Subject: Test tube rack with drying pegs

Hello,

We supply schools and routine laboratories, and we need a bench rack for test tubes. It should stand ten tubes in holes and dry ten washed ones upside down on pegs. We expect to sell 50,000 a year.

The tubes are ISO 4142 glass with round bottoms: 16, 18 and 20 mm across, all 150 mm long. The narrowest bore is 13.5 mm, and some 20 mm tubes have a lip 22 mm across. A full tube weighs up to 60 g, an empty one 25 g. Any of them should stand within 3 degrees of upright in its hole, so that levels can be compared.

The rack has to drop into our steriliser basket, which is 340 x 75 mm inside and 110 mm deep. We pay the postage, so please keep it under 160 g.

It will meet tubes straight from boiling water, detergent, 70% ethanol and dilute bleach. It is steamed empty at 121 °C. Stains should show, so make it a light colour.

Pupils are rough. With the holes full, the pegs full, or both, it must not tip on a 10 degree slope. People pick it up one-handed from above, with ten full tubes standing in it and none drying. They also pull tubes off the pegs sideways, so allow 15 N at a peg's tip, and 15 N pulling outward at any corner.

Our maker is a plastics moulder whose tools only open and shut in a straight line, with no side-moving cores. Any assembly is done by one packer with bare hands, pushing no harder than 80 N. We want to pay no more than €1.50 a rack.

Regards,
Purchasing, laboratory supplies

The designer's answer:

**What the bench asks for**

Ten full tubes weigh about 6 N, which is little. The harder cases come from handling: a full rack lifted by its top, a tube levered on its peg, and a row of empty tubes standing high above a narrow foot. Steam at 121 °C limits the materials. The straight-opening tools limit the shapes.

**Room for twenty tubes**

Pegs between the holes would put twenty places in 340 mm. That is 17 mm each, less than a 20 mm tube. So the pegs get their own row, 33 mm in front of the holes, on a 22 mm strip of the base. The top plate and end walls are 44 mm wide, which makes the rack 66 mm deep.

The pitch is 28 mm, leaving 8 mm between 20 mm tubes. With the same end margins, a 32 mm pitch would make the rack 342 mm long, too long for the basket. At 28 mm it is 306 mm.

A 20 mm tube standing upright and centred on a peg passes the top plate's front edge with 1 mm to spare. A 22 mm lip has no such gap, so the plate's lower edge is bevelled 1.4 mm inward to turn the lip aside as the tube is lifted.

**One hole for three tube sizes**

A 23 mm hole gives a 20 mm tube 1.5 mm all round. The smallest tube sets the lean. Its bottom must stay centred, so the base has a conical dimple under each hole, sloped at 30 degrees. A round-bottomed dimple made for the 20 mm tube would let the 16 mm one wander. The cone's point is rounded to a 7 mm radius, which ends 3.5 mm from the axis. The 16 mm tube touches the cone 4 mm out, so every size rests on the cone.

With the top at 91 mm, a 16 mm tube can move 3.5 mm at the hole, about 79 mm above the centre of its round end. That is 2.6 degrees. A 25 mm hole would give 3.3 degrees and fail.

**A polymer for steam, bleach and the price**

Polystyrene and ABS soften below 121 °C. Polycarbonate stands steam but costs more per kilogram and suffers in alkaline detergent. Polypropylene (PP) takes the heat when unloaded, and the ethanol, bleach and detergent too. The price settles it. An ivory colour shows stains.

**Four mouldings from straight-opening tools**

At 50,000 a year, moulds pay for themselves. A one-piece rack would need a core drawn sideways from between the plates, which this moulder cannot do. End walls moulded onto the base would save a tool. However, a catch facing down near their tops would need either a side core or an opening through the base below it.

So the rack is a base, a top plate and two end walls. The end walls are identical and fit either way up, so three moulds make four pieces.

**Corners that hold without screws or glue**

Screws need a driver, and common glue does not take on PP. Each plate end therefore has a solid tongue about 32 mm wide and 4 mm thick, which presses into a socket through the end wall. The tongue is 0.08 mm thicker than its slot, so it keeps the frame square without vertical play. It also carries the weight.

A snap prong on each side of the tongue stops the wall pulling off. The prong bends 0.5 mm into a 1.1 mm slit, then springs out behind a step in the socket. Treated as a uniform bar, its strain is 1.5 × 1.4 × 0.5 / 5.7² = 3.2%. The real prong thins from 1.4 to 1 mm, so it strains less. PP stands that for a single push. The slits stay open to the outside, so the joint shuts in no water.

A shoulder on the plate stops the wall when tongue and prongs are flush with its outer face.

**Pegs that get levered**

Separate pegs would mean half a million more parts a year to press in, so they are moulded with the base. Each is 69 mm tall and tapers from 10.5 to 8.5 mm. The blend at its root is 12.9 mm across, inside the narrowest bore.

Solid pegs would cool far more slowly than the 2 mm deck and add about 20 g. They are cored from below to a 1.7 mm wall. At 15 N the root sees 15 × 69 / 90 mm³ = 11.5 MPa. The corner and the flexing deck raise that to an estimated 22 MPa, against a yield of about 30. Each peg runs on below the deck as a boss where two ribs cross, which spreads the load.

**Light plates that can still be lifted**

A solid base strip 7.5 mm thick would weigh about 130 g before any pegs. The base is instead an open-bottomed tray with a 2 mm deck, a 2.5 mm rim and 1.2 mm ribs. The ribs are 0.6 of the deck's thickness, to limit sink marks.

The top plate is 2.8 mm thick with 3.5 mm rims, and has a collar 5 mm deep round each hole. Lifted full by its middle it carries about 7.4 N. With rims 7.5 mm deep, its second moment of area through a hole would be about 350 mm⁴. If it were that weak all along, it would bow 7.4 × 292³ / (48 × 1400 × 350) = 8 mm cold, and four to five times as far near 100 °C.

The rims are therefore 11 mm deep, level with the shoulders, which gives about 1150 mm⁴. The same sum then gives 2.4 mm cold, at about 3.3 MPa. The rims end 3.5 mm above the peg tips, so a tube is off its peg before its lip can meet them.

**How the moulds open**

All three pieces are injection moulded.

- The base is drawn along its pegs, parted at the rim's foot, stepping up to mid-tongue at each end, and gated on the back rim. Its barbs point sideways, across the draw, so they release freely.
- The top plate is drawn along its holes, parted flat at the foot of the collars and gated on the back rim.
- The end wall lies with its outer face in the cavity. Its sockets go right through, so the catch steps are formed from the outer side and the slots from the inner side. It is gated at the end that faces the bench.

Outer faces have 0.5 degree of draft and most cores 1 degree. There are no bought parts.

**Putting it together**

The mouldings finish shrinking first. One end wall is pushed onto the base until it clicks. The top plate is pushed into that wall's upper socket, and the second wall onto both plates, one corner after the other. The end walls clear the bench by 0.4 mm, so the rack stands on the base's rim alone.

**Check against the brief**

- **Ten holes, ten pegs, three tube sizes:** met for number and fit. Drying isn't shown: the washed tubes stand mouth-down on a flat deck, which lets in little air. It must be timed, and if it is too slow, the deck needs raised pads round the pegs.
- **Lean within 3 degrees:** met at nominal sizes, 2.6 when hole and dimple are in line. The prongs' play of 0.2 mm at two joints can shift them 0.4 mm, and (3.5 + 0.4) / 79 gives 2.8 degrees. Only about 0.2 mm is then left for moulding and tube tolerances, so the first racks must be measured; if they exceed it, the holes must be made smaller. Two 16 mm tubes leaning toward each other can just touch at their mouths.
- **Basket 340 x 75 x 110 mm:** met, at 306 x 66 x 91 mm.
- **Under 160 g:** met as drawn, 146 g, of which the deeper top-plate rims take about 7 g. The model has the base for unfilled PP with its present snap prongs. If the base, now about 80 g, must be glass-filled, 20% glass adds about 12 g and brings the rack to 158 g, to be checked by weighing. With 30% glass it would add 20 g and miss.
- **10 degree slope:** met. The worst case is ten empty 20 mm tubes leaning forward on the pegs. The centre of gravity is then about 16 mm behind the front edge and 68 mm up, which gives 13 degrees.
- **One-handed lift when full:** strong enough cold, but the grip is to be tested, since full tubes stand about 62 mm above the top plate and the hand must reach past them. Missed when the rack is hot: near 100 °C the plates bend four to five times as far, and the top plate bows an estimated 10 to 12 mm even with its 11 mm rims, so a hot rack must be carried by its base. Before release, a lift with ten full tubes at 100 °C has to show whether that bow can be accepted. Until then the miss stays open. The remedy to work out is a top plate in glass-filled PP, with gentler snap prongs. At 20% glass it adds about 6 g, which fits the 160 g only if the base stays unfilled.
- **15 N at a peg's tip:** to be tested cold, where the estimate stays below yield. Missed when hot: hot pegs must not be levered. Before the base's mould is made, the buyer must say whether pegs have to take 15 N while hot; if so, the base needs a glass-filled PP and snap prongs that bend less sharply, and its pegs must be tested at 15 N and 100 °C.
- **15 N pull at a corner:** to be tested. The two barbs bear on about 3.4 mm², or 4.4 MPa.
- **Boiling-hot tubes, steam and cleaning agents:** PP suits them. Flatness and corner grip after steaming are to be tested. The rack must be steamed empty and standing flat.
- **Light colour:** met.
- **Straight-opening tools:** met.
- **Bare-handed assembly within 80 N:** no tools needed. The push is estimated at 60 N a corner, to be tested.
- **€1.50:** not costed. PP, three simple moulds, moulded-in pegs and the lack of fasteners serve it. The moulder's price for the four pieces, each rack's share of the moulds and the packer's time must be added up before the moulds are ordered.

Two trade-offs remain. The frame sways lengthwise by an estimated 0.3 mm per newton, and more after steaming. There is no gutter, so water from the pegs runs over the base's edge, and the dimples drain only when the rack is turned over.

design.py (build123d, millimetres) builds the pieces and their assembly, and ends with product, the parts list, where each made piece names the folder of its shop programs. Its other words: joins: how the copies of a body hold; order: each copy with the way it comes from, and how far; carries: the load of its use; yearly: how many are made in a year; spec: the ratings, loads, sizes and flows of such a product.

FILE: design.py
"""Test tube rack with ten holes and ten drying pegs: four PP mouldings that snap together."""
from math import cos, radians, tan

from build123d import *


# Frame
PLACES = 10
PITCH = 28
LENGTH = 306
HEIGHT = 91
WIDTH = 44  # of top plate and end walls
FRAME_WALL = 2.8  # of top plate and end walls
FLANGE_T = 3.5  # their rims and flanges
DRAFT = 0.5
CORE_DRAFT = 1
EDGE_R = 0.8
MOUTH_R = 1  # of holes and dimples
ROOT_R = 0.5  # inside corners
SLOPE = tan(radians(DRAFT))

# End wall
FOOT_GAP = 0.4  # the rack stands on the base's rim alone
END_H = HEIGHT - FOOT_GAP
FLANGE_H = 4.5
FACE_R = 0.6  # round the outer face
SOCKET_H = 11
SOCKET_DEPTH = 7
SOCKET_PITCH = END_H - SOCKET_H
CHANNEL_L = END_H - 2 * SOCKET_H
SLOT_W = 37  # at the outer face, where tongue and prongs fill it flush
SLOT_H = 4
SLOT_FLARE = 2 * SOCKET_DEPTH * SLOPE
SLOT_CHAMFER = 0.4  # leads the tongue in
CATCH_W = 0.7  # step that a barb springs behind
CATCH_DEPTH = 1.4

# Plate ends
SPAN = LENGTH - 2 * SOCKET_DEPTH  # from shoulder to shoulder
SHOULDER_T = 2.5
TONGUE_TIGHT = 0.08  # press fit between the socket's lips, over the tongue's whole width
SLIT_W = 1.1  # between tongue and prong
PRONG_ROOT_T = 1.4
PRONG_TIP_T = 1
PRONG_PLAY = 0.2  # to the socket's cheek and lips, so that it springs freely
BARB = 0.5  # beyond the cheek
BARB_PLAY = 0.1  # behind the catch step

# Top plate
HOLE_D = 23  # takes ISO 4142 test tubes of 16, 18 and 20
TOP_H = SOCKET_H  # rims level with the shoulders: stiff enough to lift ten full tubes, yet above the peg tips
TOP_PLUG_Z = TOP_H - SOCKET_H / 2
COLLAR_H = 5
COLLAR_T = 1.7
BEVEL = 1.4  # of the rims' lower edge: turns aside the lip of a tube that leaves its peg
TOP_PARTING_Z = TOP_H - COLLAR_H  # at the foot of the collars

# Base
BASE_H = 7.5
BASE_WALL = 2
BASE_RIM_T = 2.5
BASE_PLUG_Z = FOOT_GAP + SOCKET_H / 2
STRIP_W = 22  # the peg strip in front of the walls
CORNER_R = 1.2
NOTCH_GAP = 0.3  # between peg strip and end wall
DIMPLE_D = 19
DIMPLE_SLOPE = 30  # a cone, which centres round bottoms of 16 to 20
DIMPLE_R = 7  # rounds its point, clear of the tube
CONE_DEPTH = DIMPLE_D / 2 * tan(radians(DIMPLE_SLOPE))
PEG_Y = -WIDTH / 2 - STRIP_W / 2
PEG_H = 69
PEG_ROOT_D = 10.5
PEG_ROOT_R = 1.2  # blend into the deck, within a 16 tube's bore
PEG_TIP_D = 8.5
PEG_DOME_H = 3.5
PEG_WALL = 1.7  # cored from below
RIB_T = 1.2
RIB_H = 5
RIB_Y = -SLOT_W / 2  # the long rib from shoulder to shoulder


def row(y=0, z=0):
    """The places, centred on the rack's length."""
    return [((i - (PLACES - 1) / 2) * PITCH, y, z) for i in range(PLACES)]


def downward(z):
    """A sketch plane at height z, for features that grow and taper downward."""
    return Plane((0, 0, z), x_dir=(-1, 0, 0), z_dir=(0, 0, -1))


def plug(parting_z=0):
    """A solid tongue between two tapered snap prongs, along +x from the middle of a shoulder."""
    side = SLOT_W / 2 - PRONG_PLAY
    root, tip = side - PRONG_ROOT_T, side - PRONG_TIP_T
    catch = SOCKET_DEPTH - CATCH_DEPTH + BARB_PLAY
    parting = Plane.XY.offset(parting_z)
    with BuildPart() as part:
        with BuildSketch(parting) as plan:
            Polygon((-SHOULDER_T / 2, 0), (SOCKET_DEPTH, 0), (SOCKET_DEPTH, tip - SLIT_W), (0, root - SLIT_W),
                    (0, root), (SOCKET_DEPTH, tip), (SOCKET_DEPTH, side), (catch, SLOT_W / 2 + BARB), (catch, side),
                    (0, side), (0, side + PRONG_ROOT_T), (-SHOULDER_T / 2, side + PRONG_ROOT_T), align=None)
            fillet(plan.vertices().group_by(Axis.X)[1].sort_by(Axis.Y)[:-1], ROOT_R)
            mirror(about=Plane.XZ)
        extrude(amount=SLOT_H, taper=DRAFT)
        mirror(about=parting)
        # Tongue and prongs cut to their heights, with the socket's taper
        with BuildSketch(Plane.YZ.offset(-SOCKET_DEPTH)):
            Rectangle(root + tip - SLIT_W, SLOT_H + 2 * SLOT_FLARE + TONGUE_TIGHT)
            Rectangle(WIDTH, SLOT_H + 2 * SLOT_FLARE - 2 * PRONG_PLAY)
        extrude(amount=2 * SOCKET_DEPTH, taper=DRAFT, mode=Mode.INTERSECT)
    return part.part


def peg(inset=0):
    """A tapered, domed peg that runs on as a boss under a deck whose top is z = 0; with an inset, its core."""
    root_r, tip_r = PEG_ROOT_D / 2 - inset, PEG_TIP_D / 2 - inset
    neck, rise, foot = PEG_H - PEG_DOME_H, PEG_DOME_H - inset, BASE_WALL + RIB_H
    foot_r = root_r + foot * (root_r - tip_r) / neck
    with BuildPart() as part:
        with BuildSketch(Plane.XZ):
            with BuildLine():
                Polyline((0, PEG_H - inset), (0, -foot), (foot_r, -foot), (tip_r, neck))
                RadiusArc((0, PEG_H - inset), (tip_r, neck), (tip_r**2 + rise**2) / (2 * rise))
            make_face()
        revolve(axis=Axis.Z)
    return part.part


def dimple(wall=0):
    """A conical seat with a round floor, in a deck whose top is z = 0; with a wall, the bowl that lies under it."""
    depth = CONE_DEPTH + wall / cos(radians(DIMPLE_SLOPE))
    mouth_r = depth / tan(radians(DIMPLE_SLOPE))
    with BuildPart() as part:
        with BuildSketch(Plane.XZ) as profile:
            Polygon((-mouth_r, 0), (0, -depth), (mouth_r, 0), align=None)
            fillet(profile.vertices().sort_by(Axis.Y)[0], DIMPLE_R + wall)
            split(bisect_by=Plane.YZ)
        revolve(axis=Axis.Z)
    return part.part


def make_base():
    ceiling = BASE_H - BASE_WALL
    notch_y = -WIDTH / 2 - NOTCH_GAP
    # Hollow underside with a bowl under each dimple; ribs cross at each peg's boss
    with BuildPart() as hollow:
        with BuildSketch() as outline:
            with Locations((0, -STRIP_W / 2)):
                Rectangle(SPAN - 2 * BASE_RIM_T, WIDTH + STRIP_W - 2 * BASE_RIM_T)
            with Locations((0, notch_y - BASE_RIM_T)):
                Rectangle(LENGTH - 2 * BASE_RIM_T, STRIP_W - NOTCH_GAP - 2 * BASE_RIM_T, align=(Align.CENTER, Align.MAX))
            fillet(outline.vertices(), EDGE_R)
        extrude(amount=ceiling, taper=CORE_DRAFT)
        with BuildSketch(downward(ceiling)):
            with Locations((0, RIB_Y), (0, PEG_Y)):
                Rectangle(LENGTH, RIB_T)
            with Locations(row(y=-STRIP_W / 2)):
                Rectangle(RIB_T, WIDTH + STRIP_W)
        extrude(amount=RIB_H, taper=DRAFT, mode=Mode.SUBTRACT)
        with Locations(row(PEG_Y, BASE_H)):
            add(peg(), mode=Mode.SUBTRACT)
        fillet(hollow.edges().group_by(Axis.Z)[-1], ROOT_R)
        with Locations(row(z=BASE_H)):
            add(dimple(BASE_WALL), mode=Mode.SUBTRACT)
    # A notch for each end wall; the shoulder's face is drafted both ways from the tongue
    with BuildPart() as notches:
        with BuildSketch(Plane.XZ):
            edge_x = SPAN / 2 - BASE_PLUG_Z * SLOPE
            Polygon((edge_x, 0), (LENGTH, 0), (LENGTH, 2 * BASE_PLUG_Z), (edge_x, 2 * BASE_PLUG_Z),
                    (SPAN / 2, BASE_PLUG_Z), align=None)
        extrude(amount=WIDTH, both=True)
        split(bisect_by=Plane((0, notch_y, 0), z_dir=(0, 1, SLOPE)))
        mirror(about=Plane.YZ)
    with BuildPart() as base:
        with BuildSketch():
            with Locations((0, -STRIP_W / 2)):
                RectangleRounded(LENGTH, WIDTH + STRIP_W, CORNER_R)
        extrude(amount=BASE_H, taper=DRAFT)
        fillet(base.edges().group_by(Axis.Z)[-1], EDGE_R)
        # Upright shoulders
        with BuildSketch():
            with GridLocations(SPAN, 0, 2, 1):
                Rectangle(2 * SHOULDER_T, WIDTH)
        extrude(amount=SOCKET_H, taper=DRAFT)
        fillet(base.edges().group_by(Axis.Z)[-1], EDGE_R)
        add([notches.part, hollow.part], mode=Mode.SUBTRACT)
        with Locations((0, 0, BASE_PLUG_Z)), PolarLocations(SPAN / 2, 2):
            add(plug())
        with Locations(row(z=BASE_H)):
            add(dimple(), mode=Mode.SUBTRACT)
        with Locations(row(PEG_Y, BASE_H)):
            add(peg())
            add(peg(PEG_WALL), mode=Mode.SUBTRACT)
        # Peg roots and dimple mouths blend into the deck
        deck = base.faces().filter_by(Plane.XY).sort_by(SortBy.AREA)[-1]
        rings = deck.inner_wires().edges().sort_by(Axis.Y)
        fillet(rings[:PLACES], PEG_ROOT_R)
        fillet(rings[PLACES:], MOUTH_R)
    return base.part


def make_top_plate():
    """The rim's lower edge lies on z = 0; all is drafted from the foot of the collars."""
    # Hollow underside, with a collar round each hole
    with BuildPart() as hollow:
        with BuildSketch():
            RectangleRounded(SPAN - 2 * SHOULDER_T, WIDTH - 2 * FLANGE_T, EDGE_R)
        extrude(amount=TOP_H - FRAME_WALL, taper=CORE_DRAFT)
        with BuildSketch(downward(TOP_H)):
            with Locations(row()):
                Circle(HOLE_D / 2 + COLLAR_T)
        extrude(amount=COLLAR_H, taper=CORE_DRAFT, mode=Mode.SUBTRACT)
        fillet(hollow.edges().group_by(Axis.Z)[-1], ROOT_R)
    with BuildPart() as plate:
        with BuildSketch(Plane.XY.offset(TOP_PARTING_Z)):
            Rectangle(SPAN, WIDTH)
        extrude(amount=COLLAR_H, taper=DRAFT)
        fillet(plate.edges().filter_by(Axis.X).group_by(Axis.Z)[-1], EDGE_R)
        with Locations(row(z=TOP_H - COLLAR_H / 2)):
            Cone(HOLE_D / 2, HOLE_D / 2 + COLLAR_H * SLOPE, COLLAR_H, mode=Mode.SUBTRACT)
        fillet(plate.edges().filter_by(GeomType.CIRCLE).group_by(Axis.Z)[-1], MOUTH_R)
        # Bevelled rims, and shoulders of the same depth
        with BuildSketch(downward(TOP_PARTING_Z)):
            Rectangle(SPAN, WIDTH)
        extrude(amount=TOP_PARTING_Z, taper=DRAFT)
        chamfer(plate.edges().filter_by(Axis.X).group_by(Axis.Z)[0], BEVEL)
        fillet(plate.edges().filter_by(Axis.Y).group_by(Axis.Z)[0], EDGE_R)
        add(hollow.part, mode=Mode.SUBTRACT)
        with Locations((0, 0, TOP_PLUG_Z)), PolarLocations(SPAN / 2, 2):
            add(plug(TOP_PARTING_Z - TOP_PLUG_Z))
    return plate.part


def make_end_wall():
    """Lies on its outer face, its height along x; it fits either way up."""
    with BuildPart() as wall:
        with BuildSketch(downward(SOCKET_DEPTH)):
            RectangleRounded(END_H, WIDTH, EDGE_R)
        extrude(amount=SOCKET_DEPTH, taper=DRAFT)
        fillet(wall.edges().group_by(Axis.Z)[0], FACE_R)
        # Slots, which widen to the inner side
        with BuildSketch(downward(SOCKET_DEPTH)):
            with GridLocations(SOCKET_PITCH, 0, 2, 1):
                Rectangle(SLOT_H + SLOT_FLARE, SLOT_W + SLOT_FLARE)
        extrude(amount=SOCKET_DEPTH, taper=DRAFT, mode=Mode.SUBTRACT)
        chamfer(wall.edges(Select.LAST).group_by(Axis.Z)[-1], SLOT_CHAMFER)
        # Catch steps, open to the outer face
        with BuildSketch():
            with GridLocations(SOCKET_PITCH, 0, 2, 1):
                Rectangle(SLOT_H, SLOT_W + 2 * CATCH_W)
        extrude(amount=CATCH_DEPTH, taper=CORE_DRAFT, mode=Mode.SUBTRACT)
        # Between the sockets: lowered to the flanges, and hollowed to a channel
        for width, floor in ((2 * WIDTH, FLANGE_H), (WIDTH - 2 * FLANGE_T, FRAME_WALL)):
            with BuildSketch(downward(SOCKET_DEPTH)):
                RectangleRounded(CHANNEL_L, width, EDGE_R)
            extrude(amount=SOCKET_DEPTH - floor, taper=CORE_DRAFT, mode=Mode.SUBTRACT)
        fillet(wall.edges(Select.LAST).group_by(Axis.Z)[0], ROOT_R)
    return wall.part


if __name__ == "__main__":
    pose = Rotation(0, 0, -90)  # the row runs along y, with the pegs on the -x side
    end_wall = Location((-LENGTH / 2, 0, FOOT_GAP + END_H / 2), (0, 90, 0)) * make_end_wall()  # gated end down
    assembly = Compound(children=[
        pose * make_base(),  # Base-1
        pose * Location((0, 0, HEIGHT - TOP_H)) * make_top_plate(),  # Top plate-1
        pose * end_wall,  # End wall-1
        pose * Rotation(0, 0, 180) * end_wall,  # End wall-2
    ])

IVORY_PP = {"material": "PP", "finish": "#f8f3e1 plastic"}
TUBE_R = 10  # of a 20 tube's round bottom
STROKE = round(HEIGHT - BASE_H + CONE_DEPTH + TUBE_R - TUBE_R / cos(radians(DIMPLE_SLOPE)), 1)  # until it seats
FULL_TUBE_N, EMPTY_TUBE_N, RACK_N = 0.6, 0.25, 1.43  # weights
TUBE = {"mate": "test tube 20 x 150", "hold": "Base-1", "by": ["weight"], "source": "worked"}
AT_HOLE = {**TUBE, "at": [0, -PITCH / 2, HEIGHT]}
AT_PEG = {**TUBE, "at": [PEG_Y, -PITCH / 2, BASE_H + PEG_H]}
WHOLE_RACK = {"grip": "Top plate-1", "at": [0, 0, HEIGHT], "by": ["weight"], "source": "worked"}
product = {
    "name": "Test tube rack with drying pegs",
    "yearly": 50000,
    "pieces": {
        "Base": {"folder": "base", **IVORY_PP},
        "Top plate": {"folder": "top_plate", **IVORY_PP},
        "End wall": {"folder": "end_wall", **IVORY_PP},
    },
    # At each corner the pressed tongue keeps the frame square, and the barbs keep the wall on
    "joins": [[plate, wall, how] for plate in ("Base-1", "Top plate-1") for wall in ("End wall-1", "End wall-2")
              for how in ("press", "snap")],
    "order": [
        {"put": ["Base-1"]},
        {"put": ["End wall-1"], "from": [0, 1, 0], "travel": 20},
        {"put": ["Top plate-1"], "from": [0, -1, 0], "travel": 20},
        {"put": ["End wall-2"], "from": [0, -1, 0], "travel": 20},
    ],
    "carries": [{"on": ["Base-1"], "newtons": PLACES * FULL_TUBE_N}],
    "spec": {
        "size": [WIDTH + STRIP_W, LENGTH, HEIGHT],
        "grams": 146,
        "mates": [],
        # By spills and washing; the sample stays in the tubes
        "wetted": ["Base-1", "Top plate-1", "End wall-1", "End wall-2"],
        "meets": ["water", "ethanol", "bleach", "autoclave"],
        "range_c": [0, 121],  # 100 in use, 121 only empty for a steam cycle
        "loads": [
            {"on": "End wall-2", "newtons": 15, "way": [0, -1, 0], "at": [0, -LENGTH / 2, BASE_PLUG_Z]},  # pull on a corner
            {"on": "Top plate-1", "newtons": PLACES * FULL_TUBE_N + RACK_N, "way": [0, 0, 1], "at": [0, 0, HEIGHT]},  # lifted full
            {"on": "Base-1", "newtons": 15, "way": [1, 0, 0], "at": AT_PEG["at"]},  # a tube levered on its peg
        ],
        "acts": [
            {"act": "tube into hole", **AT_HOLE, "curve": [[0, -FULL_TUBE_N], [STROKE - 0.5, -FULL_TUBE_N], [STROKE, 0]]},
            {"act": "tube from hole", **AT_HOLE, "curve": [[0, 0], [0.5, FULL_TUBE_N], [STROKE, FULL_TUBE_N]]},
            {"act": "tube onto drying peg", **AT_PEG, "curve": [[0, -EMPTY_TUBE_N], [PEG_H - 0.5, -EMPTY_TUBE_N], [PEG_H, 0]]},
            {"act": "tube off drying peg", **AT_PEG, "curve": [[0, 0], [0.5, EMPTY_TUBE_N], [PEG_H, EMPTY_TUBE_N]]},
            {"act": "lift", **WHOLE_RACK, "curve": [[0, 0], [0.5, RACK_N], [100, RACK_N]]},
            {"act": "tilt to drain", **WHOLE_RACK, "curve": [[0, 14], [40, 57], [80, 72], [120, 54], [180, -14]]},  # N mm
        ],
    },
}
